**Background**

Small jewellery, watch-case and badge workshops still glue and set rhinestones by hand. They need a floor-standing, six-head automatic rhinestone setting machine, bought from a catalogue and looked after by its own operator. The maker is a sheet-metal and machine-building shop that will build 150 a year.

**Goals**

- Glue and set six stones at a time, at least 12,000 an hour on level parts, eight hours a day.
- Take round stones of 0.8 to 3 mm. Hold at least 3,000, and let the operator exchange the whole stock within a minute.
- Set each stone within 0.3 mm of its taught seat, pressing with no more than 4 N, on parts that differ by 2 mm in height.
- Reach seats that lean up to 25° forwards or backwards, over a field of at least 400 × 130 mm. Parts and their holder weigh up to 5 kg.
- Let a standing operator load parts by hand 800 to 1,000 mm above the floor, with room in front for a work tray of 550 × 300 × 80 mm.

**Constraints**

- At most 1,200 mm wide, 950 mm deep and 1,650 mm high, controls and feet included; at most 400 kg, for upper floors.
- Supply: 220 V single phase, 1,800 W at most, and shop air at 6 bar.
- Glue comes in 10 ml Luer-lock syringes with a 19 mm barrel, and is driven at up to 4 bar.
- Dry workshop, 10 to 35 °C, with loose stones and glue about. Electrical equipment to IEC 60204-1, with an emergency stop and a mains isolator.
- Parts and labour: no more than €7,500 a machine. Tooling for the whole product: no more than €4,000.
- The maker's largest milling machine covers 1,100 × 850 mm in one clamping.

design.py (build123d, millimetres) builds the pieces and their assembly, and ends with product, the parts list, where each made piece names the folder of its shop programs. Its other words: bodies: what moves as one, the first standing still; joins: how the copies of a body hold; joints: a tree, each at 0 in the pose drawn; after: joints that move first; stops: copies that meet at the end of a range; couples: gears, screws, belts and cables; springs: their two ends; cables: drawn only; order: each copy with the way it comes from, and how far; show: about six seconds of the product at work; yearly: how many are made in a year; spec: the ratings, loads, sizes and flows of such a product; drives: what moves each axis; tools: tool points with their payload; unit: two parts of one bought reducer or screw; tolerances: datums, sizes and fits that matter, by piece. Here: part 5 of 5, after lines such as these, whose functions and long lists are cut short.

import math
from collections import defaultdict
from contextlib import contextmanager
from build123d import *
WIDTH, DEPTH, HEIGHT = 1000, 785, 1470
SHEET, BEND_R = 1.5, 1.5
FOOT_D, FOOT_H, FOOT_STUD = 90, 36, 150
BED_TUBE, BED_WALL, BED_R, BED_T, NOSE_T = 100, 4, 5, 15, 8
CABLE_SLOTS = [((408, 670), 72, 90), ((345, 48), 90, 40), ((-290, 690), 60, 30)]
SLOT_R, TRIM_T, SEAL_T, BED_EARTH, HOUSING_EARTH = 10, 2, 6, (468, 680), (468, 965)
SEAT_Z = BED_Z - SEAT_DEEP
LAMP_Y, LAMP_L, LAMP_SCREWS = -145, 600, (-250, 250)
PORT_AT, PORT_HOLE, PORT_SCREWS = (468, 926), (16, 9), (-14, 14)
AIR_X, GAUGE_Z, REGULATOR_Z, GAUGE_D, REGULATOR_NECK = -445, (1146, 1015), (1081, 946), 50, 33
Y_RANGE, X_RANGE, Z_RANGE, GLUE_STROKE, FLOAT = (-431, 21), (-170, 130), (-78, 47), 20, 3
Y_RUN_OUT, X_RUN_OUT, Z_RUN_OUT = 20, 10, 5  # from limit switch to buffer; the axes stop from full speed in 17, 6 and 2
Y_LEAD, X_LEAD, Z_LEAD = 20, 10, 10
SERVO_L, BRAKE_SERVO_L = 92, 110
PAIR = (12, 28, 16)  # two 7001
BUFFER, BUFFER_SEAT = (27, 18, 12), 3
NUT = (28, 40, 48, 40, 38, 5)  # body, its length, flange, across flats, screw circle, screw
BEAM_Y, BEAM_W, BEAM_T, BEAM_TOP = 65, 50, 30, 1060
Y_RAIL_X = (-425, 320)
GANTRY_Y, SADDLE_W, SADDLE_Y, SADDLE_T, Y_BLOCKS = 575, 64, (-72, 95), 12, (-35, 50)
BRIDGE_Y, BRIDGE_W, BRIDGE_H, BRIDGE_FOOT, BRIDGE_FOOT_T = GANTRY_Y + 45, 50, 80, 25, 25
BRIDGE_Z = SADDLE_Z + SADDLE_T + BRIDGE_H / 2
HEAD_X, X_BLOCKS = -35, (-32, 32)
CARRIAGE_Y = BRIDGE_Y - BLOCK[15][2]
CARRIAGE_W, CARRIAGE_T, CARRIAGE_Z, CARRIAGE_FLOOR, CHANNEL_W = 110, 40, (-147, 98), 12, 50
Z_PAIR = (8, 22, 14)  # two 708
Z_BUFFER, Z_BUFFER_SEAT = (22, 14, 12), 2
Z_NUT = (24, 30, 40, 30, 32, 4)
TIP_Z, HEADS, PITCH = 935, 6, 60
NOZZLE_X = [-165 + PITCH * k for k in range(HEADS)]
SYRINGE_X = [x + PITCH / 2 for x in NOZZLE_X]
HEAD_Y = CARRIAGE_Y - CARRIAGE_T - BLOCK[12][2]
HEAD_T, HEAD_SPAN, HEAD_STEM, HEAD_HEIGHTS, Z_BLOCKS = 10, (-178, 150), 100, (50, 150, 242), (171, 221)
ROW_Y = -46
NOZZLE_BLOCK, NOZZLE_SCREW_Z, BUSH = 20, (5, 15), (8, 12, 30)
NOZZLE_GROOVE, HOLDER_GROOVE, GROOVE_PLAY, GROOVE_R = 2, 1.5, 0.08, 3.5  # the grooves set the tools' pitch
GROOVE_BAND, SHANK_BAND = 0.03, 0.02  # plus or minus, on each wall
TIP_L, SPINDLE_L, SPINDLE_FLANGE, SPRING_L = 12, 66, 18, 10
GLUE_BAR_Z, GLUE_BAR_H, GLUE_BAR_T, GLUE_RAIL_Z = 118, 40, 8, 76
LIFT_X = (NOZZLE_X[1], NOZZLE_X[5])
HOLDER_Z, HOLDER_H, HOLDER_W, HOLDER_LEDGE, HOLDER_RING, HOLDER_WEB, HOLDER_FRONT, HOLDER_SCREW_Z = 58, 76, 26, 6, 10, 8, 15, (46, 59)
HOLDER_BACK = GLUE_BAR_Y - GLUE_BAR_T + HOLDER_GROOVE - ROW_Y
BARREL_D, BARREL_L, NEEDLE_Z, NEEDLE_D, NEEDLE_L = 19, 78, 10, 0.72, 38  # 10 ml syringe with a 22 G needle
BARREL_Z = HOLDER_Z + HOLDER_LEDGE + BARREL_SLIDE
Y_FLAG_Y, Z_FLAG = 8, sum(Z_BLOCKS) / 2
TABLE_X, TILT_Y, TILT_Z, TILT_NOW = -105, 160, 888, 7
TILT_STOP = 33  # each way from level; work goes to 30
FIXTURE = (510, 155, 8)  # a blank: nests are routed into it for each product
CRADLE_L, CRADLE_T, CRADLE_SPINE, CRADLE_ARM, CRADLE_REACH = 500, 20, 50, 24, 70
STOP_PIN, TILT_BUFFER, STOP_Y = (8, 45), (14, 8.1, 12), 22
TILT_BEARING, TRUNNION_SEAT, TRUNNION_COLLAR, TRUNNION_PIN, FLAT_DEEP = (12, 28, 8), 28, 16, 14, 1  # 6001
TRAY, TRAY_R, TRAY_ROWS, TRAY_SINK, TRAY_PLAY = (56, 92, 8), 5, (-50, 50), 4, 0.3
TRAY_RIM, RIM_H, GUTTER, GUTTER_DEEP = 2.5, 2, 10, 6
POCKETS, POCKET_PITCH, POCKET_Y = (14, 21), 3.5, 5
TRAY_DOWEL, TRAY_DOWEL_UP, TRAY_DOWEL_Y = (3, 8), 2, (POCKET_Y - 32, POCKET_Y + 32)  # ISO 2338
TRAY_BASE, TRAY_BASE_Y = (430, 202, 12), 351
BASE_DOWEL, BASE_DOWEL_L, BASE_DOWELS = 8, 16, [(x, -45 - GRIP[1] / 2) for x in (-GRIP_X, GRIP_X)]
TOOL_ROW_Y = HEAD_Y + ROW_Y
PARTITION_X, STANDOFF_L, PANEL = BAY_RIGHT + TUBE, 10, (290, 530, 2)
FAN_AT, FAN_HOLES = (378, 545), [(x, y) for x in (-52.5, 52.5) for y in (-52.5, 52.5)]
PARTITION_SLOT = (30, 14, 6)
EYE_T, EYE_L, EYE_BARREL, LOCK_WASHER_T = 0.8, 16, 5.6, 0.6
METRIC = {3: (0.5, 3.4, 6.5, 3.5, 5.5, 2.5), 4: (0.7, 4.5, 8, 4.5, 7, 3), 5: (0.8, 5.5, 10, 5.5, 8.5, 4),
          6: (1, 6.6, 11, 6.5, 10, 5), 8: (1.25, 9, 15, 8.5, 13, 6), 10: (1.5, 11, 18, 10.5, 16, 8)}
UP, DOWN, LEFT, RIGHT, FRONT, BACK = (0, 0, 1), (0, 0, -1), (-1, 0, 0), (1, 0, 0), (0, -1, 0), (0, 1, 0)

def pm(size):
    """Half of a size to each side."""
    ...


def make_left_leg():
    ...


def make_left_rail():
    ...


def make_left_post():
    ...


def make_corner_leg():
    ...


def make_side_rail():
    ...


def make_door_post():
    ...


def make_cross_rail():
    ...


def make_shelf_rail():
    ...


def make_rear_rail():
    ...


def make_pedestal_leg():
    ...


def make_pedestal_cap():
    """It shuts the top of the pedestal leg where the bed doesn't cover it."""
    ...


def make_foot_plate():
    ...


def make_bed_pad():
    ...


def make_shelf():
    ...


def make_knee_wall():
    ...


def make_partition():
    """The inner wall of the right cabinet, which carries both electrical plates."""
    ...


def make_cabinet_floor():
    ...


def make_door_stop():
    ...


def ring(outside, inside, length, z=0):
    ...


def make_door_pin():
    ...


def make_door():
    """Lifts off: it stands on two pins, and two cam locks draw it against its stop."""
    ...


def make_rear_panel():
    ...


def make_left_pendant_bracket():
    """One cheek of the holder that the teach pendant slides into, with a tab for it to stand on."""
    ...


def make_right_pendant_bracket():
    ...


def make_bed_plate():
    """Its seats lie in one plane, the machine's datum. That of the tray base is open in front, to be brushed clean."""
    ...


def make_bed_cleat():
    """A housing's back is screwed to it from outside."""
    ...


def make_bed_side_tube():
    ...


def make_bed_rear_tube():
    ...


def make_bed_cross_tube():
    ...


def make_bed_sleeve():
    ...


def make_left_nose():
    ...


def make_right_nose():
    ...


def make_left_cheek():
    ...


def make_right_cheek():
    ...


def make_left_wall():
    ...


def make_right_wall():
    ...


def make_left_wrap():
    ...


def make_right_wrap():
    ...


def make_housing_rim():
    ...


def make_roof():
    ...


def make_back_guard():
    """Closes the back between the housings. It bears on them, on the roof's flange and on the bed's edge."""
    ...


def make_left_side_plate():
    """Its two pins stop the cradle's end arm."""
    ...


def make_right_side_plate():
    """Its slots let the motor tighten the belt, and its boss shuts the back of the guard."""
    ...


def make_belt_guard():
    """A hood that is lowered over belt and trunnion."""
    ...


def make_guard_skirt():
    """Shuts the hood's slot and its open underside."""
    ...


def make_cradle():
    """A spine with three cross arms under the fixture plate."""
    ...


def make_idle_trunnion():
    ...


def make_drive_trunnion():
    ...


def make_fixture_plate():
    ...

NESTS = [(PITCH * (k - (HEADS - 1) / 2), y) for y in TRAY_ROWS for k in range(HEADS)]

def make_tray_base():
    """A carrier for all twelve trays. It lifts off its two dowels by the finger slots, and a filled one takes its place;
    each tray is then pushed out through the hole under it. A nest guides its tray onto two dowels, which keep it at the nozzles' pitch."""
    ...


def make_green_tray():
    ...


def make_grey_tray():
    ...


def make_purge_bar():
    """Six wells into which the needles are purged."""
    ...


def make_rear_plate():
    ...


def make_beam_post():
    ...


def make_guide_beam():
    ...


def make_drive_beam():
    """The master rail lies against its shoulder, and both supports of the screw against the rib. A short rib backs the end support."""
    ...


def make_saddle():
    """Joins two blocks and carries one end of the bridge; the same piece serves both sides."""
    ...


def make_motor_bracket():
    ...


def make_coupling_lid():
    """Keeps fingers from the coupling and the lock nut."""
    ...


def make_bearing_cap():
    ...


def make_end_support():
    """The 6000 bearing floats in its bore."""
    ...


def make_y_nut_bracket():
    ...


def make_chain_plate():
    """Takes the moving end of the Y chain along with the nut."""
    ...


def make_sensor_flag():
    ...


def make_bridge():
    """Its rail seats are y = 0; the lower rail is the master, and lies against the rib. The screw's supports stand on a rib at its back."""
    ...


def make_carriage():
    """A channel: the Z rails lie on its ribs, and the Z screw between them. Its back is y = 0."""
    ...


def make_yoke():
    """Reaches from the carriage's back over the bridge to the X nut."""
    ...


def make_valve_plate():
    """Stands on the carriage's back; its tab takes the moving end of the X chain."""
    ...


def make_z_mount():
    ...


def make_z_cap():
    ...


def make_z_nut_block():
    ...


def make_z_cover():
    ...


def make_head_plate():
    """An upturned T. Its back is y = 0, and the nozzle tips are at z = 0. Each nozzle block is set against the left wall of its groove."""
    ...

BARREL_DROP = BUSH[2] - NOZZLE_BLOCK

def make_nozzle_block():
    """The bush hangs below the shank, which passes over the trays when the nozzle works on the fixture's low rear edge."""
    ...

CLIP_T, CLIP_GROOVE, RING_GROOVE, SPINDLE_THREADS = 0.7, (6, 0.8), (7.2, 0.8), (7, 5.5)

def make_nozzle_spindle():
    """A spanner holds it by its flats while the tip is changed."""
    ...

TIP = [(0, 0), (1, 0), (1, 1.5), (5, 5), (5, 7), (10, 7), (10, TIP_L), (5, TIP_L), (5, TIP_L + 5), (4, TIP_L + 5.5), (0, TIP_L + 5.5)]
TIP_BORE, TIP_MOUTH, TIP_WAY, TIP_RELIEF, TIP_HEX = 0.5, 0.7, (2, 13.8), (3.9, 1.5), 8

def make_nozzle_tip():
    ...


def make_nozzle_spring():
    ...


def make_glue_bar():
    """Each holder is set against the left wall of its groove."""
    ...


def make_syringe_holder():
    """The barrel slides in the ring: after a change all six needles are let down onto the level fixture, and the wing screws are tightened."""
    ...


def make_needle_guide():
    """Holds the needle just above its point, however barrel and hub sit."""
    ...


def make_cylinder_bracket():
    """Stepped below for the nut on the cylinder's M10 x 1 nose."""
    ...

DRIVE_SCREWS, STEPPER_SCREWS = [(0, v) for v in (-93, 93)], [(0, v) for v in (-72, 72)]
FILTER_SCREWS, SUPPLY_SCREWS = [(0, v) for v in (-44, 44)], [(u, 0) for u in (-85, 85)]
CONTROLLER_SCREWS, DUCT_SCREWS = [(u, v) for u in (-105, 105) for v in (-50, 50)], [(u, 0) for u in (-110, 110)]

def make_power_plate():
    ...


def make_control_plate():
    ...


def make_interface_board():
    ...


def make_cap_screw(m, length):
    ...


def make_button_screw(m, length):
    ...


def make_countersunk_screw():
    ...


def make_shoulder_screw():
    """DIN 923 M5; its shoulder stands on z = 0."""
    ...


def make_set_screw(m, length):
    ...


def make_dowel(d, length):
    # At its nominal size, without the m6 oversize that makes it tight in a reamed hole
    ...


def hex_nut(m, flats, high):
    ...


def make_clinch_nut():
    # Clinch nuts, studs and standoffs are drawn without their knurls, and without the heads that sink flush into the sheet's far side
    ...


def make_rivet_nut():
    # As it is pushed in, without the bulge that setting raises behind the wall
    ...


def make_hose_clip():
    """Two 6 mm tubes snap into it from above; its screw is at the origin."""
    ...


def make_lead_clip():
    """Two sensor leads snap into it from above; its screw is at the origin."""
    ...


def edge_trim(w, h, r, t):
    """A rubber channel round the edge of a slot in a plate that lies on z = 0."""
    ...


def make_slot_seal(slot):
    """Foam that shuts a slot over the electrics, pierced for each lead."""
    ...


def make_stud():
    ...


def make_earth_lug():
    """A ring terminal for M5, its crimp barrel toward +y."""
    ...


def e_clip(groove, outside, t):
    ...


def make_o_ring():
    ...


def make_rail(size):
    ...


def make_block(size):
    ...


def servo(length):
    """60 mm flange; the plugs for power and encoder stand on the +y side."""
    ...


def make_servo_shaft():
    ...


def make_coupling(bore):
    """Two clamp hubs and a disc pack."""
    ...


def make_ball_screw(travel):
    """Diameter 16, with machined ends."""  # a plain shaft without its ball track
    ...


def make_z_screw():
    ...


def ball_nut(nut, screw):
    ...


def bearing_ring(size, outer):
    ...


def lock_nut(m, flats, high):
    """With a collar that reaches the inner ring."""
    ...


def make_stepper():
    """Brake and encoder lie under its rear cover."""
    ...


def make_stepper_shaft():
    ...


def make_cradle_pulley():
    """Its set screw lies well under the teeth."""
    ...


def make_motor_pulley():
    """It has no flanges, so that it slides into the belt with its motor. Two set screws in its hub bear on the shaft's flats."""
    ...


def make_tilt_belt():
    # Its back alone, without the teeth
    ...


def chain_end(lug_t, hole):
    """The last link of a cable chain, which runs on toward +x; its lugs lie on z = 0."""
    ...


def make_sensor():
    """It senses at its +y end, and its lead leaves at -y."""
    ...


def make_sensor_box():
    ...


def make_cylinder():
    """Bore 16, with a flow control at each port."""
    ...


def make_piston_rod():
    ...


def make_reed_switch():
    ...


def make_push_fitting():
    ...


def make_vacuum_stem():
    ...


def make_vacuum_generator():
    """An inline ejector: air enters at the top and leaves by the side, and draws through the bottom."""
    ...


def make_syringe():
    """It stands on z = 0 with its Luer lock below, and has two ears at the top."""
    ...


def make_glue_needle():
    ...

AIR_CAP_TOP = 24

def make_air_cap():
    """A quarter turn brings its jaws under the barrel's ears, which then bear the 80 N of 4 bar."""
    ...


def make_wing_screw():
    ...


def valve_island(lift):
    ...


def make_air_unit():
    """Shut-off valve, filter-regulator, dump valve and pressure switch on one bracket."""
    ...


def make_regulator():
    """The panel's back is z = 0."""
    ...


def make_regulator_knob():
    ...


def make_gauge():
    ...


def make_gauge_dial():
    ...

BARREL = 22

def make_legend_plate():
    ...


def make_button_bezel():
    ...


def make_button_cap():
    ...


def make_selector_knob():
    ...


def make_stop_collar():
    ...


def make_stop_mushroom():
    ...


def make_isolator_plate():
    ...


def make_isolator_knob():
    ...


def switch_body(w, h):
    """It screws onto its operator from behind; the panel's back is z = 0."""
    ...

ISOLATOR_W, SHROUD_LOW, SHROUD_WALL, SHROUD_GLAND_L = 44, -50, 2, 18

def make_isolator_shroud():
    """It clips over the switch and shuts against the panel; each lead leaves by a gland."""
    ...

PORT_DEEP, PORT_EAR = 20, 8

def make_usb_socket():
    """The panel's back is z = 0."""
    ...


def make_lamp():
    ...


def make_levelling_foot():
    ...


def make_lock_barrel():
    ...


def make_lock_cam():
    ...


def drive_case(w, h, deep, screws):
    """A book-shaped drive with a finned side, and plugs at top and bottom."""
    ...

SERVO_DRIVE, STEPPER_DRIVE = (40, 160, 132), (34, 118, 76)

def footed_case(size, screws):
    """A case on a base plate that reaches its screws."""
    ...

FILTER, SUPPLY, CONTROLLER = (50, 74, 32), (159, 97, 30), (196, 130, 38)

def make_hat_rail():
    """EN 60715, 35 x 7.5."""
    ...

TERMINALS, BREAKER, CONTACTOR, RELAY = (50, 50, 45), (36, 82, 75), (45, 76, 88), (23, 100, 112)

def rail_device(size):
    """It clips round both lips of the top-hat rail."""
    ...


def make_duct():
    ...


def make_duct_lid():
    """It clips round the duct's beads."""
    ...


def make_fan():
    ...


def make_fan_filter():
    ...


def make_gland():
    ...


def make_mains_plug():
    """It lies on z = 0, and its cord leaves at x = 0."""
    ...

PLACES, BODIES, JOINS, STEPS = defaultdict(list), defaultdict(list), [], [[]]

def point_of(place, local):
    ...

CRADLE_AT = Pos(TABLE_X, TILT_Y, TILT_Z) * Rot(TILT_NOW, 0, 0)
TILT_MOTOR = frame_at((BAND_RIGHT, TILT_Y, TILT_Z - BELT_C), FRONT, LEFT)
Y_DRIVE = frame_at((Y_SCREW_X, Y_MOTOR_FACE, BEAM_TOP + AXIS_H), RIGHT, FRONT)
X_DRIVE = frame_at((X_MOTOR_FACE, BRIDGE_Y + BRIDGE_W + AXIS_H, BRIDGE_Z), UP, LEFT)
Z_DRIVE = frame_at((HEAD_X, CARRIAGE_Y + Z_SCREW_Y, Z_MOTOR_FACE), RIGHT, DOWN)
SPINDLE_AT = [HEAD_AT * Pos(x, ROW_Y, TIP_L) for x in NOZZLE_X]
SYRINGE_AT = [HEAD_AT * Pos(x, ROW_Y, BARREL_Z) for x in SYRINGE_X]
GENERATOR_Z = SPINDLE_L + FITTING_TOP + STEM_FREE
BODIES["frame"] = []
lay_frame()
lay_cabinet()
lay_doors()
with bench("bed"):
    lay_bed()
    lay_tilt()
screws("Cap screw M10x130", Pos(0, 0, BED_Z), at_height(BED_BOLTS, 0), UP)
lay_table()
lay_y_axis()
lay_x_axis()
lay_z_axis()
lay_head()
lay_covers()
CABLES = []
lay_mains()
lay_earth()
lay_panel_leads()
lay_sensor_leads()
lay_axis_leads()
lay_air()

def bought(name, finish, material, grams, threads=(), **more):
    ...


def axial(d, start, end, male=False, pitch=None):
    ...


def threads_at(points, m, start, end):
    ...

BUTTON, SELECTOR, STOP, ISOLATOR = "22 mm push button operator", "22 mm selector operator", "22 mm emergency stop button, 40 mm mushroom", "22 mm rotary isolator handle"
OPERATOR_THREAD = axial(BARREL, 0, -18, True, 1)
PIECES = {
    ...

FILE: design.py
    "Selector knob": bought(SELECTOR, "black plastic", "PA6", 7),
    "Stop collar": bought(STOP, "#f5b80c plastic", "PA6", 18, OPERATOR_THREAD),
    "Stop mushroom": bought(STOP, "#f0281e plastic", "PA6", 14),
    "Isolator plate": bought(ISOLATOR, "#f7d112 plastic", "PA6", 25, OPERATOR_THREAD),
    "Isolator knob": bought(ISOLATOR, "#b01424 plastic", "PA6", 20),
    "Contact block": bought("contact block with collar for 22 mm operators, two contacts, 24 V", "dark grey plastic", "PA6-GF30 V0", 28, axial(BARREL, 0, -18, pitch=1)),
    "Isolator switch": bought("main isolator switch, two poles, 250 V 20 A", "dark grey plastic", "PA6-GF30 V0", 80, axial(BARREL, 0, -18, pitch=1)),
    "Isolator shroud": bought("clip-on terminal box IP54 for the isolator, with two cable glands", "light grey plastic", "PA6 V0", 40),
    "USB socket": bought("panel USB A socket with two M3 inserts", "black plastic", "PA6", 8, threads_at([(x, 0) for x in PORT_SCREWS], 3, 0, -PORT_EAR)),
    "Lamp": bought("LED batten lamp 24 V 8 W", "#e6ecff plastic", "PC", 220, threads_at([(x, 0) for x in LAMP_SCREWS], 4, 0, -8)),
    "Levelling foot": bought("levelling foot M16, base 90, rubber pad, 10 kN", "chrome", "steel", 520, axial(16, FOOT_H, FOOT_STUD, True, 2)),
    "Lock barrel": bought("quarter-turn cam lock 16 mm", "black plastic", "zinc", 25, axial(16, 0, -16, True, 1) + axial(6, -16, -30, True)),
    "Lock nut": bought("thin panel nut M16 x 1", "zinc steel", "steel", 3, axial(16, 0, 3, pitch=1)),
    "Lock cam": bought("threaded cam M6 with locking screw, for a quarter-turn lock", "zinc steel", "steel", 8, axial(6, 0, -4)),
    "Gland nut": bought("gland lock nut M16 x 1.5", "black plastic", "PA6", 2, axial(16, 0, 5, pitch=1.5)),
    "Servo drive": bought("servo drive 220 V 400 W, 2.8 A rated, 8.5 A peak, with brake output, two-channel safe torque off, dynamic brake and braking resistor", "dark grey plastic", "PC-ABS V0", 900),
    "Stepper driver": bought("closed-loop stepper driver 24 V, 5.6 A peak, with brake output", "black paint", "aluminium", 300),
    "Mains filter": bought("mains filter 250 V 10 A", "nickel", "steel", 220),
    "Power supply": bought("enclosed power supply 220 V to 24 V, 6.5 A 150 W", "aluminium", "aluminium", 480),
    "Motion controller": bought("four-axis motion controller 24 V, 24 inputs, 24 outputs", "#33455e paint", "steel", 750),
    "Hat rail": bought("top-hat rail EN 60715 35 x 7.5", "zinc steel", "steel", 85),
    "Terminal block": bought("rail terminal blocks L, N, PE, 250 V 24 A, with spring clip", "grey plastic", "PA6 V0", 70),
    "Breaker": bought("circuit breaker, two poles, C10, 250 V 10 A, with spring clip", "white plastic", "PA6 V0", 220),
    "Contactor": bought("contactor 250 V 12 A, coil 24 V with suppressor, with mirror contact and spring clip", "light grey plastic", "PA6 V0", 480),
    "Safety relay": bought("two-channel safety relay 24 V, instant and 0.3 s off-delayed contacts, feedback loop, with spring clip", "#f2c21a plastic", "PA6 V0", 200),
    "Wiring duct": bought("slotted wiring duct 44 x 100", "grey plastic", "PVC", 110),
    "Duct lid": bought("clip-on lid for wiring duct 44", "grey plastic", "PVC", 25),
    "Fan": bought("fan 120 x 25, 24 V 3 W", "black plastic", "PBT", 150),
    "Fan filter": bought("fan filter with finger guard 120", "black plastic", "ABS", 40, threads_at(FAN_HOLES, 4, 0, -10)),
}
PIECES["Nozzle tip"]["threads"] = axial(5, TIP[-1][1], TIP_L + TIP_RELIEF[1], True)
PIECES["Nozzle spindle"]["threads"] = axial(5, RING_GROOVE[1], SPINDLE_THREADS[0]) + axial(5, SPINDLE_L, SPINDLE_L - SPINDLE_THREADS[1])


def copies(piece, shape):
    return [place * shape for place in PLACES[piece]]


if __name__ == "__main__":
    assembly = Compound(children=[
        *copies("Left leg", make_left_leg()),  # Left leg
        *copies("Left rail", make_left_rail()),  # Left rail
        *copies("Left post", make_left_post()),  # Left post
        *copies("Shelf rail", make_shelf_rail()),  # Shelf rail
        *copies("Rear rail", make_rear_rail()),  # Rear rail
        *copies("Corner leg", make_corner_leg()),  # Corner leg
        *copies("Cross rail", make_cross_rail()),  # Cross rail
        *copies("Side rail", make_side_rail()),  # Side rail
        *copies("Door post", make_door_post()),  # Door post
        *copies("Pedestal leg", make_pedestal_leg()),  # Pedestal leg
        *copies("Pedestal cap", make_pedestal_cap()),  # Pedestal cap
        *copies("Foot plate", make_foot_plate()),  # Foot plate
        *copies("Knee wall", make_knee_wall()),  # Knee wall
        *copies("Shelf", make_shelf()),  # Shelf
        *copies("Partition", make_partition()),  # Partition
        *copies("Bed pad", make_bed_pad()),  # Bed pad
        *copies("Door stop", make_door_stop()),  # Door stop
        *copies("Door pin", make_door_pin()),  # Door pin
        *copies("Cabinet floor", make_cabinet_floor()),  # Cabinet floor
        *copies("Plate standoff", ring(7.1, 5, STANDOFF_L)),  # Plate standoff
        *copies("Stud", make_stud()),  # Stud
        *copies("Earth stud", make_stud()),  # Earth stud
        *copies("Earth lock washer", ring(10, 5.3, LOCK_WASHER_T)),  # Earth lock washer
        *copies("Earth lug", make_earth_lug()),  # Earth lug
        *copies("Nut M5", hex_nut(5, 8, 4.7)),  # Nut M5
        *copies("Partition grommet", edge_trim(*PARTITION_SLOT, SHEET)),  # Partition grommet
        *copies("Clinch nut", make_clinch_nut()),  # Clinch nut
        *copies("Rivet nut", make_rivet_nut()),  # Rivet nut
        *copies("Foot washer", ring(30, 17, 3)),  # Foot washer
        *copies("Foot nut", hex_nut(16, 24, 14.8)),  # Foot nut
        *copies("Levelling foot", make_levelling_foot()),  # Levelling foot
        *copies("Fan", make_fan()),  # Fan
        *copies("Fan filter", make_fan_filter()),  # Fan filter
        *copies("Gland", make_gland()),  # Gland
        *copies("Gland nut", hex_nut(16, 22, 5)),  # Gland nut
        *copies("Mains plug", make_mains_plug()),  # Mains plug
        *copies("Air unit", make_air_unit()),  # Air unit
        *copies("Power plate", make_power_plate()),  # Power plate
        *copies("Hat rail", make_hat_rail()),  # Hat rail
        *copies("Terminal block", rail_device(TERMINALS)),  # Terminal block
        *copies("Breaker", rail_device(BREAKER)),  # Breaker
        *copies("Contactor", rail_device(CONTACTOR)),  # Contactor
        *copies("Safety relay", rail_device(RELAY)),  # Safety relay
        *copies("Wiring duct", make_duct()),  # Wiring duct
        *copies("Duct lid", make_duct_lid()),  # Duct lid
        *copies("Mains filter", footed_case(FILTER, FILTER_SCREWS)),  # Mains filter
        *copies("Power supply", footed_case(SUPPLY, SUPPLY_SCREWS)),  # Power supply
        *copies("Stepper driver", drive_case(*STEPPER_DRIVE, STEPPER_SCREWS)),  # Stepper driver
        *copies("Servo drive", drive_case(*SERVO_DRIVE, DRIVE_SCREWS)),  # Servo drive
        *copies("Control plate", make_control_plate()),  # Control plate
        *copies("Board standoff", ring(4.2, 3, STANDOFF_L)),  # Board standoff
        *copies("Interface board", make_interface_board()),  # Interface board
        *copies("Motion controller", footed_case(CONTROLLER, CONTROLLER_SCREWS)),  # Motion controller
        *copies("Door", make_door()),  # Door
        *copies("Lock barrel", make_lock_barrel()),  # Lock barrel
        *copies("Lock nut", hex_nut(16, 19, 3)),  # Lock nut
        *copies("Lock cam", make_lock_cam()),  # Lock cam
        *copies("Bed plate", make_bed_plate()),  # Bed plate
        *copies("Bed side tube", make_bed_side_tube()),  # Bed side tube
        *copies("Bed rear tube", make_bed_rear_tube()),  # Bed rear tube
        *copies("Bed sleeve", make_bed_sleeve()),  # Bed sleeve
        *copies("Bed cross tube", make_bed_cross_tube()),  # Bed cross tube
        *copies("Left cheek", make_left_cheek()),  # Left cheek
        *copies("Left nose", make_left_nose()),  # Left nose
        *copies("Right cheek", make_right_cheek()),  # Right cheek
        *copies("Right nose", make_right_nose()),  # Right nose
        *copies("Bed cleat", make_bed_cleat()),  # Bed cleat
        *copies("Rear slot trim", edge_trim(*CABLE_SLOTS[0][1:], SLOT_R, BED_T)),  # Rear slot trim
        *copies("Panel slot trim", edge_trim(*CABLE_SLOTS[1][1:], SLOT_R, BED_T)),  # Panel slot trim
        *copies("Hose slot trim", edge_trim(*CABLE_SLOTS[2][1:], SLOT_R, BED_T)),  # Hose slot trim
        *copies("Rear slot seal", make_slot_seal(CABLE_SLOTS[0])),  # Rear slot seal
        *copies("Panel slot seal", make_slot_seal(CABLE_SLOTS[1])),  # Panel slot seal
        *copies("Hose slot seal", make_slot_seal(CABLE_SLOTS[2])),  # Hose slot seal
        *copies("Cradle", make_cradle()),  # Cradle
        *copies("Idle trunnion", make_idle_trunnion()),  # Idle trunnion
        *copies("Drive trunnion", make_drive_trunnion()),  # Drive trunnion
        *copies("Spring pin", ring(4, 2.4, CRADLE_T)),  # Spring pin
        *copies("Dowel 6x16", make_dowel(6, 16)),  # Dowel 6x16
        *copies("Cradle pulley", make_cradle_pulley()),  # Cradle pulley
        *copies("Set screw with thread lock M5x12", make_set_screw(5, 12)),  # Set screw with thread lock M5x12
        *copies("Tilt belt", make_tilt_belt()),  # Tilt belt
        *copies("Tilt bearing outer ring", bearing_ring(TILT_BEARING, True)),  # Tilt bearing outer ring
        *copies("Tilt bearing inner ring", bearing_ring(TILT_BEARING, False)),  # Tilt bearing inner ring
        *copies("Left side plate", make_left_side_plate()),  # Left side plate
        *copies("Dowel 8x45", make_dowel(*STOP_PIN)),  # Dowel 8x45
        *copies("Tilt buffer", ring(*TILT_BUFFER)),  # Tilt buffer
        *copies("Right side plate", make_right_side_plate()),  # Right side plate
        *copies("Dowel 6x20", make_dowel(6, 20)),  # Dowel 6x20
        *copies("Tilt motor", make_stepper()),  # Tilt motor
        *copies("Tilt motor shaft", make_stepper_shaft()),  # Tilt motor shaft
        *copies("Motor pulley", make_motor_pulley()),  # Motor pulley
        *copies("Set screw with thread lock M4x8", make_set_screw(4, 8)),  # Set screw with thread lock M4x8
        *copies("Belt guard", make_belt_guard()),  # Belt guard
        *copies("Guard skirt", make_guard_skirt()),  # Guard skirt
        *copies("Tray base", make_tray_base()),  # Tray base
        *copies("Dowel 8x16", make_dowel(BASE_DOWEL, BASE_DOWEL_L)),  # Dowel 8x16
        *copies("Dowel 3x8", make_dowel(*TRAY_DOWEL)),  # Dowel 3x8
        *copies("Purge bar", make_purge_bar()),  # Purge bar
        *copies("Rear plate", make_rear_plate()),  # Rear plate
        *copies("Green stone tray", make_green_tray()),  # Green stone tray
        *copies("Grey stone tray", make_grey_tray()),  # Grey stone tray
        *copies("Hose clip", make_hose_clip()),  # Hose clip
        *copies("Fixture plate", make_fixture_plate()),  # Fixture plate
        *copies("Countersunk screw M5x16", make_countersunk_screw()),  # Countersunk screw M5x16
        *copies("Beam post", make_beam_post()),  # Beam post
        *copies("Guide beam", make_guide_beam()),  # Guide beam
        *copies("Drive beam", make_drive_beam()),  # Drive beam
        *copies("Proximity switch", make_sensor()),  # Proximity switch
        *copies("Sensor box", make_sensor_box()),  # Sensor box
        *copies("Rail 20", make_rail(20)),  # Rail 20
        *copies("Block 20", make_block(20)),  # Block 20
        *copies("Saddle", make_saddle()),  # Saddle
        *copies("Dowel 6x32", make_dowel(6, 32)),  # Dowel 6x32
        *copies("Dowel 6x28", make_dowel(6, 28)),  # Dowel 6x28
        *copies("Sensor flag", make_sensor_flag()),  # Sensor flag
        *copies("Y ball screw", make_ball_screw(Y_RANGE)),  # Y ball screw
        *copies("Y ball nut", ball_nut(NUT, 16)),  # Y ball nut
        *copies("Y nut bracket", make_y_nut_bracket()),  # Y nut bracket
        *copies("Motor bracket", make_motor_bracket()),  # Motor bracket
        *copies("Thrust pair outer ring", bearing_ring(PAIR, True)),  # Thrust pair outer ring
        *copies("Thrust pair inner ring", bearing_ring(PAIR, False)),  # Thrust pair inner ring
        *copies("Bearing cap", make_bearing_cap()),  # Bearing cap
        *copies("Buffer", ring(*BUFFER)),  # Buffer
        *copies("Lock nut M12", lock_nut(12, 19, 8)),  # Lock nut M12
        *copies("End support", make_end_support()),  # End support
        *copies("End bearing outer ring", bearing_ring((10, 26, 8), True)),  # End bearing outer ring
        *copies("End bearing inner ring", bearing_ring((10, 26, 8), False)),  # End bearing inner ring
        *copies("Screw clip", e_clip(8, 16, 1)),  # Screw clip
        *copies("Coupling", make_coupling(10)),  # Coupling
        *copies("Servo motor", servo(SERVO_L)),  # Servo motor
        *copies("Servo motor shaft", make_servo_shaft()),  # Servo motor shaft
        *copies("Coupling lid", make_coupling_lid()),  # Coupling lid
        *copies("Chain plate", make_chain_plate()),  # Chain plate
        *copies("Y chain fixed end", chain_end(4, METRIC[4][1])),  # Y chain fixed end
        *copies("X chain fixed end", chain_end(4, METRIC[4][1])),  # X chain fixed end
        *copies("Y chain moving end", chain_end(7, 4)),  # Y chain moving end
        *copies("X chain moving end", chain_end(7, 4)),  # X chain moving end
        *copies("Bridge", make_bridge()),  # Bridge
        *copies("Rail 15", make_rail(15)),  # Rail 15
        *copies("Block 15", make_block(15)),  # Block 15
        *copies("Carriage", make_carriage()),  # Carriage
        *copies("X ball screw", make_ball_screw(X_RANGE)),  # X ball screw
        *copies("X ball nut", ball_nut(NUT, 16)),  # X ball nut
        *copies("Yoke", make_yoke()),  # Yoke
        *copies("Rail 12", make_rail(12)),  # Rail 12
        *copies("Block 12", make_block(12)),  # Block 12
        *copies("Z buffer", ring(*Z_BUFFER)),  # Z buffer
        *copies("Z ball screw", make_z_screw()),  # Z ball screw
        *copies("Z ball nut", ball_nut(Z_NUT, 12)),  # Z ball nut
        *copies("Z nut block", make_z_nut_block()),  # Z nut block
        *copies("Z cap", make_z_cap()),  # Z cap
        *copies("Z thrust pair outer ring", bearing_ring(Z_PAIR, True)),  # Z thrust pair outer ring
        *copies("Z thrust pair inner ring", bearing_ring(Z_PAIR, False)),  # Z thrust pair inner ring
        *copies("Z mount", make_z_mount()),  # Z mount
        *copies("Lock nut M8", lock_nut(8, 14, 6)),  # Lock nut M8
        *copies("Z coupling", make_coupling(6)),  # Z coupling
        *copies("Brake motor", servo(BRAKE_SERVO_L)),  # Brake motor
        *copies("Brake motor shaft", make_servo_shaft()),  # Brake motor shaft
        *copies("Z cover", make_z_cover()),  # Z cover
        *copies("Valve plate", make_valve_plate()),  # Valve plate
        *copies("Vacuum valve island", valve_island(True)),  # Vacuum valve island
        *copies("Glue valve island", valve_island(False)),  # Glue valve island
        *copies("Head plate", make_head_plate()),  # Head plate
        *copies("Rail 9", make_rail(9)),  # Rail 9
        *copies("Block 9", make_block(9)),  # Block 9
        *copies("Glue bar", make_glue_bar()),  # Glue bar
        *copies("Rod nut", hex_nut(5, 8, 2.5)),  # Rod nut
        *copies("Cylinder bracket", make_cylinder_bracket()),  # Cylinder bracket
        *copies("Nose nut", hex_nut(10, 14, 4)),  # Nose nut
        *copies("Lift cylinder", make_cylinder()),  # Lift cylinder
        *copies("Piston rod", make_piston_rod()),  # Piston rod
        *copies("Reed switch", make_reed_switch()),  # Reed switch
        *copies("Lead clip", make_lead_clip()),  # Lead clip
        *copies("Syringe holder", make_syringe_holder()),  # Syringe holder
        *copies("Needle guide", make_needle_guide()),  # Needle guide
        *copies("Nozzle block", make_nozzle_block()),  # Nozzle block
        *copies("Nozzle bush", ring(BUSH[1] + 0.04, BUSH[0], BUSH[2])),  # Nozzle bush
        *copies("Nozzle spring", make_nozzle_spring()),  # Nozzle spring
        *copies("Nozzle spindle", make_nozzle_spindle()),  # Nozzle spindle
        *copies("Nozzle clip", e_clip(6, 12, CLIP_T)),  # Nozzle clip
        *copies("Nozzle seal", make_o_ring()),  # Nozzle seal
        *copies("Nozzle tip", make_nozzle_tip()),  # Nozzle tip
        *copies("Push fitting", make_push_fitting()),  # Push fitting
        *copies("Vacuum stem", make_vacuum_stem()),  # Vacuum stem
        *copies("Vacuum generator", make_vacuum_generator()),  # Vacuum generator

        *copies("Syringe", make_syringe()),  # Syringe
        *copies("Glue needle", make_glue_needle()),  # Glue needle
        *copies("Air cap", make_air_cap()),  # Air cap
        *copies("Wing screw", make_wing_screw()),  # Wing screw
        *copies("Shoulder screw", make_shoulder_screw()),  # Shoulder screw
        *copies("Left wall", make_left_wall()),  # Left wall
        *copies("Left wrap", make_left_wrap()),  # Left wrap
        *copies("Housing rim", make_housing_rim()),  # Housing rim
        *copies("Gauge", make_gauge()),  # Gauge
        *copies("Gauge dial", make_gauge_dial()),  # Gauge dial
        *copies("Gauge nut", ring(58, GAUGE_D, 6)),  # Gauge nut
        *copies("Regulator", make_regulator()),  # Regulator
        *copies("Regulator knob", make_regulator_knob()),  # Regulator knob
        *copies("Regulator nut", ring(42, REGULATOR_NECK, 8)),  # Regulator nut
        *copies("Right wall", make_right_wall()),  # Right wall
        *copies("Right wrap", make_right_wrap()),  # Right wrap
        *copies("Legend plate", make_legend_plate()),  # Legend plate
        *copies("Button bezel", make_button_bezel()),  # Button bezel
        *copies("Red button", make_button_cap()),  # Red button
        *copies("Green button", make_button_cap()),  # Green button
        *copies("Yellow button", make_button_cap()),  # Yellow button
        *copies("Isolator plate", make_isolator_plate()),  # Isolator plate
        *copies("Isolator knob", make_isolator_knob()),  # Isolator knob
        *copies("Stop collar", make_stop_collar()),  # Stop collar
        *copies("Stop mushroom", make_stop_mushroom()),  # Stop mushroom
        *copies("Selector bezel", make_button_bezel()),  # Selector bezel
        *copies("Selector knob", make_selector_knob()),  # Selector knob
        *copies("Contact block", switch_body(30, 40)),  # Contact block
        *copies("Isolator switch", switch_body(ISOLATOR_W, ISOLATOR_W)),  # Isolator switch
        *copies("Isolator shroud", make_isolator_shroud()),  # Isolator shroud
        *copies("USB socket", make_usb_socket()),  # USB socket
        *copies("Roof", make_roof()),  # Roof
        *copies("Lamp", make_lamp()),  # Lamp
        *copies("Left pendant bracket", make_left_pendant_bracket()),  # Left pendant bracket
        *copies("Right pendant bracket", make_right_pendant_bracket()),  # Right pendant bracket
        *copies("Rear panel", make_rear_panel()),  # Rear panel
        *copies("Back guard", make_back_guard()),  # Back guard
        *copies("Button screw M3x8", make_button_screw(3, 8)),  # Button screw M3x8
        *copies("Button screw M4x8", make_button_screw(4, 8)),  # Button screw M4x8
        *copies("Button screw with thread lock M4x8", make_button_screw(4, 8)),  # Button screw with thread lock M4x8
        *copies("Button screw M5x10", make_button_screw(5, 10)),  # Button screw M5x10
        *copies("Button screw M5x16", make_button_screw(5, 16)),  # Button screw M5x16
        *copies("Button screw M6x12", make_button_screw(6, 12)),  # Button screw M6x12
        *copies("Cap screw M3x8", make_cap_screw(3, 8)),  # Cap screw M3x8
        *copies("Cap screw M3x10", make_cap_screw(3, 10)),  # Cap screw M3x10
        *copies("Cap screw M3x12", make_cap_screw(3, 12)),  # Cap screw M3x12
        *copies("Cap screw M4x10", make_cap_screw(4, 10)),  # Cap screw M4x10
        *copies("Cap screw M4x12", make_cap_screw(4, 12)),  # Cap screw M4x12
        *copies("Cap screw M4x16", make_cap_screw(4, 16)),  # Cap screw M4x16
        *copies("Cap screw M4x20", make_cap_screw(4, 20)),  # Cap screw M4x20
        *copies("Cap screw M4x25", make_cap_screw(4, 25)),  # Cap screw M4x25
        *copies("Cap screw M4x35", make_cap_screw(4, 35)),  # Cap screw M4x35
        *copies("Cap screw M5x12", make_cap_screw(5, 12)),  # Cap screw M5x12
        *copies("Cap screw with thread lock M5x12", make_cap_screw(5, 12)),  # Cap screw with thread lock M5x12
        *copies("Cap screw M5x16", make_cap_screw(5, 16)),  # Cap screw M5x16
        *copies("Cap screw M5x20", make_cap_screw(5, 20)),  # Cap screw M5x20
        *copies("Cap screw M5x25", make_cap_screw(5, 25)),  # Cap screw M5x25
        *copies("Cap screw M5x30", make_cap_screw(5, 30)),  # Cap screw M5x30
        *copies("Cap screw M6x12", make_cap_screw(6, 12)),  # Cap screw M6x12
        *copies("Cap screw M6x35", make_cap_screw(6, 35)),  # Cap screw M6x35
        *copies("Cap screw M8x35", make_cap_screw(8, 35)),  # Cap screw M8x35
        *copies("Cap screw M10x130", make_cap_screw(10, 130)),  # Cap screw M10x130
    ])

# ================================================================ product
NOZZLES = range(1, HEADS + 1)
SERVO_400_NM, SERVO_200_NM, SERVO_PEAK, SCREW_EFFICIENCY = 1.27, 0.64, 3, 0.9


def close_walls(centres, width, band, y, z):
    return {"features": [{"at": (x + side, y, z), "place": band} for x in centres for side in pm(width)]}


def slide(name, on, moves, at, axis, travel):
    return {"name": name, "type": "slide", "on": on, "moves": moves, "at": at, "axis": axis, "range": travel}


def rotor(name, on, place, axis):
    return {"name": name, "type": "hinge", "on": on, "moves": name, "at": point_of(place, (0, 0, 0)), "axis": axis}


def servo_axis(joint, by, torque, lead, speed, brake=False):
    force = round(torque * 2000 * math.pi / lead * SCREW_EFFICIENCY)
    return {"joint": joint, "by": by, "rated": force, "peak": SERVO_PEAK * force, "speed": speed, "brake": brake}


def show_move(seconds, **joints):
    return {"move": {name.replace("_", " "): value for name, value in joints.items()}, "seconds": seconds}


SHOW_TILT, SHOW_SEAT, FIXTURE_UP, TRAVEL_Z = 20, -50, CRADLE_T / 2 + FIXTURE[2], 10
_, SEAT_Y, SEAT_UP = point_of(Pos(0, TILT_Y, TILT_Z) * Rot(SHOW_TILT, 0, 0), (0, SHOW_SEAT, FIXTURE_UP))
OVER_WORK, OVER_TRAY = SEAT_Y - TOOL_ROW_Y, TRAY_BASE_Y + TRAY_ROWS[0] + POCKET_Y - TOOL_ROW_Y
NOZZLES_IN_LINE = TABLE_X + POCKET_PITCH / 2 + NESTS[0][0] - NOZZLE_X[0] - HEAD_X
PICK_Z = SEAT_Z + TRAY_BASE[2] - TRAY_SINK + TRAY[2] - RIM_H + 0.2 - TIP_Z  # a stone's table stands 0.2 over its pocket
SET_Z = SEAT_UP + 1 - TIP_Z
TILT_RANGE = (-TILT_STOP - TILT_NOW, TILT_STOP - TILT_NOW)

product = {
    "name": "Six-head automatic rhinestone setting machine (Cartesian gantry robot)",
    "yearly": 150,
    "pieces": PIECES,
    "bodies": dict(BODIES),
    "joins": JOINS,
    "joints": [
        slide("Y", "frame", "gantry", (Y_RAIL_X[1], GANTRY_Y, BEAM_TOP), BACK, Y_RANGE),
        slide("X", "gantry", "carriage", (HEAD_X, BRIDGE_Y, BRIDGE_Z), RIGHT, X_RANGE),
        # The low end of Z serves the low edge of the tilted fixture, ahead of the bed; over the bed the controller keeps the tips above it.
        {**slide("Z", "carriage", "head", (HEAD_X, CARRIAGE_Y - CARRIAGE_T, TIP_Z + Z_FLAG), UP, Z_RANGE), "after": {"Y": Y_RANGE[0]}},
        slide("glue lift", "head", "glue bank", (HEAD_X + sum(LIFT_X) / 2, HEAD_Y - HEAD_T, TIP_Z + GLUE_BAR_Z), UP, (-GLUE_STROKE, 0)),
        {"name": "tilt", "type": "hinge", "on": "frame", "moves": "cradle", "at": (TABLE_X, TILT_Y, TILT_Z), "axis": RIGHT, "range": TILT_RANGE},
        rotor("Y screw", "frame", Y_DRIVE, BACK),
        rotor("X screw", "gantry", X_DRIVE, RIGHT),
        rotor("Z screw", "carriage", Z_DRIVE, UP),
        rotor("tilt rotor", "frame", TILT_MOTOR, RIGHT),
        *[slide(f"float {k}", "head", f"nozzle {k}", point_of(SPINDLE_AT[k - 1], (0, 0, 0)), UP, (0, FLOAT)) for k in NOZZLES],
    ],
    "stops": [
        *[{"joint": "tilt", "at": at, "between": ["Cradle-1", buffer]} for at, buffer in zip(TILT_RANGE, ("Tilt buffer-2", "Tilt buffer-1"))],
        *[{"joint": joint, "at": at, "between": [f"{joint} ball nut-1", buffer]}
          for joint, travel, buffers in (("Y", Y_RANGE, ("Buffer-2", "Buffer-1")), ("X", X_RANGE, ("Buffer-4", "Buffer-3")), ("Z", Z_RANGE, ("Z buffer-1", "Z buffer-2")))
          for at, buffer in zip(travel, buffers)],
        *[{"joint": "glue lift", "at": at, "between": ["Piston rod-1", "Lift cylinder-1"]} for at in (-GLUE_STROKE, 0)],
        *[{"joint": f"float {k}", "at": at, "between": [f"{piece}-{k}", f"Nozzle bush-{k}"]} for k in NOZZLES for at, piece in ((0, "Nozzle clip"), (FLOAT, "Nozzle spindle"))],
    ],
    "couples": [
        *[{"follows": f"{axis} screw", "drive": axis, "ratio": -360 / lead, "between": [f"{axis} ball screw-1", f"{axis} ball nut-1"], "unit": True}
          for axis, lead in (("Y", Y_LEAD), ("X", X_LEAD), ("Z", Z_LEAD))],
        {"follows": "tilt rotor", "drive": "tilt", "between": ["Motor pulley-1", "Cradle pulley-1"], "belt": "Tilt belt-1"},
    ],
    "springs": [{"copy": f"Nozzle spring-{k}", "from": [f"nozzle {k}", point_of(SPINDLE_AT[k - 1], (0, 0, SPINDLE_FLANGE))],
                 "to": ["head", point_of(SPINDLE_AT[k - 1], (0, 0, SPINDLE_FLANGE + SPRING_L))]} for k in NOZZLES],
    "drives": [
        servo_axis("Y", ["Servo motor-1", "Servo motor shaft-1"], SERVO_400_NM, Y_LEAD, 1000),
        servo_axis("X", ["Servo motor-2", "Servo motor shaft-2"], SERVO_400_NM, X_LEAD, 500),
        servo_axis("Z", ["Brake motor-1", "Brake motor shaft-1"], SERVO_200_NM, Z_LEAD, 300, True),
        {"joint": "glue lift", "by": ["Lift cylinder-1", "Piston rod-1"], "rated": 180, "peak": 200, "speed": 133, "brake": False},  # at 5 bar
        {"joint": "tilt", "by": ["Tilt motor-1", "Tilt motor shaft-1"], "rated": 3.6, "peak": 5.4, "speed": 180, "brake": True},
    ],
    "tools": [{"on": "Nozzle tip-3", "at": (HEAD_X + NOZZLE_X[2], TOOL_ROW_Y, TIP_Z), "payload_kg": 0.1},
              {"on": "Fixture plate-1", "at": point_of(CRADLE_AT, (0, 0, FIXTURE_UP)), "payload_kg": 5}],
    # Rails
    #   220 V AC, 10 A: plug, gland, terminals, isolator, C10 breaker, filter; then the 24 V supply, and through the contactor the three servo drives.
    #     Earth goes from the terminals to the power plate, frame, bed, right housing and right doors. Each servo, and with it the
    #     bracket that it is screwed to, is earthed by the fourth core of its own lead.
    #   24 V DC, 6.5 A, from the 150 W supply: controller 0.5 A, valves 0.6, Z brake 0.3, sensors 0.2, lamp 0.35, fan 0.15, relay and contactor 0.4,
    #     and through the contactor's third pole the stepper driver, 3 A, and the tilt brake, 0.2. The interface board has a 1.5 A fuse for the head.
    #   Air, 6 bar: air unit, then 5 bar for ejectors and cylinders, and 0 to 4 bar for the glue.
    # Loads and inputs
    #   Y, X and Z motors: a servo drive each (2.8 A rated, 8.5 A peak), by orange 4 x 0.75 leads; Z's has a pair more, from its drive's brake output.
    #   Tilt motor: the stepper driver (5.6 A peak), orange 4 x 0.75 and a pair for its brake. Encoders: their own drives, by the violet leads.
    #   13 valves: the interface board's transistors, by the grey 25-core trunk, which also brings back the three Z switches and two reed switches.
    #   Y and X home and limit switches: a sensor box each, and a grey trunk to the controller's inputs.
    #   Red and green buttons, selector, pressure switch, lamp and the safety relay's signal contact: the controller's terminals. Fan: straight from the supply.
    #   The panel's USB socket goes to the controller, for programs and for the teach pendant, which is a separate unit.
    #   Stop button: two channels to the safety relay (stop category 1). Its instant contacts make the drives brake at peak torque, which takes
    #     the gantry 17 mm from full speed, and drop the dump valve; the check valves keep the glue bank where it is. After 0.3 s its delayed contacts
    #     open each servo drive's safe torque off, and the contactor too; the Z and tilt brakes fall in. The yellow button resets the relay,
    #     but only while the contactor's mirror contact shows it open. In a power cut the drives short their motors' windings.
    "cables": CABLES,
    "order": STEPS[0],
    "show": [
        {"light": True, "seconds": 0.2},
        show_move(1.0, Y=OVER_WORK, X=NOZZLES_IN_LINE - PITCH / 2, Z=TRAVEL_Z, tilt=SHOW_TILT - TILT_NOW),
        show_move(0.4, Z=SET_Z + GLUE_STROKE - NEEDLE_Z, glue_lift=-GLUE_STROKE),
        show_move(0.4, Z=TRAVEL_Z, glue_lift=0),
        show_move(0.6, Y=OVER_TRAY, X=NOZZLES_IN_LINE),
        show_move(0.3, Z=PICK_Z),
        show_move(0.3, Z=TRAVEL_Z),
        show_move(0.6, Y=OVER_WORK),
        show_move(0.4, Z=SET_Z),
        show_move(0.5, Z=Z_RANGE[1] - 2 * Z_RUN_OUT),
        show_move(0.7, X=X_RANGE[0] + 2 * X_RUN_OUT, tilt=-SHOW_TILT - TILT_NOW),
        show_move(1.2, Y=0, X=0, Z=0, tilt=0),
    ],
    "tolerances": {
        "Head plate": close_walls(NOZZLE_X, NOZZLE_BLOCK + GROOVE_PLAY, GROOVE_BAND, NOZZLE_GROOVE / 2 - HEAD_T, HEAD_HEIGHTS[0] + NOZZLE_BLOCK / 2),
        "Nozzle block": close_walls([0], NOZZLE_BLOCK, SHANK_BAND, -ROW_Y / 2, BARREL_DROP + NOZZLE_BLOCK / 2),
        "Glue bar": close_walls(SYRINGE_X, HOLDER_W + GROOVE_PLAY, GROOVE_BAND, HOLDER_GROOVE / 2 - GLUE_BAR_T, 0),
        "Syringe holder": close_walls([0], HOLDER_W, SHANK_BAND, HOLDER_BACK - HOLDER_WEB / 2, HOLDER_H / 2),
        "together": [["Bridge", "Saddle"], ["Y nut bracket", "Saddle"], ["Left side plate", "Left cheek"], ["Right side plate", "Right cheek"]],
    },
    "spec": {"grams": 350000, "size": [WIDTH, None, HEIGHT], "volts": 220, "watts": 1800,
             "flows": [{"of": "air", "bar": 0.9, "in": point_of(SPINDLE_AT[0], (0, 0, 1 - TIP_L)), "out": point_of(SPINDLE_AT[0], (0, -5, GENERATOR_Z + 24)), "bore": 0.45},
                       {"of": "glue", "bar": 4, "in": point_of(SYRINGE_AT[0], (0, 0, BARREL_L + AIR_CAP_TOP - 2)),
                        "out": point_of(SYRINGE_AT[0], (0, 0, NEEDLE_Z - BARREL_Z + 1)), "bore": 0.35}]},
}
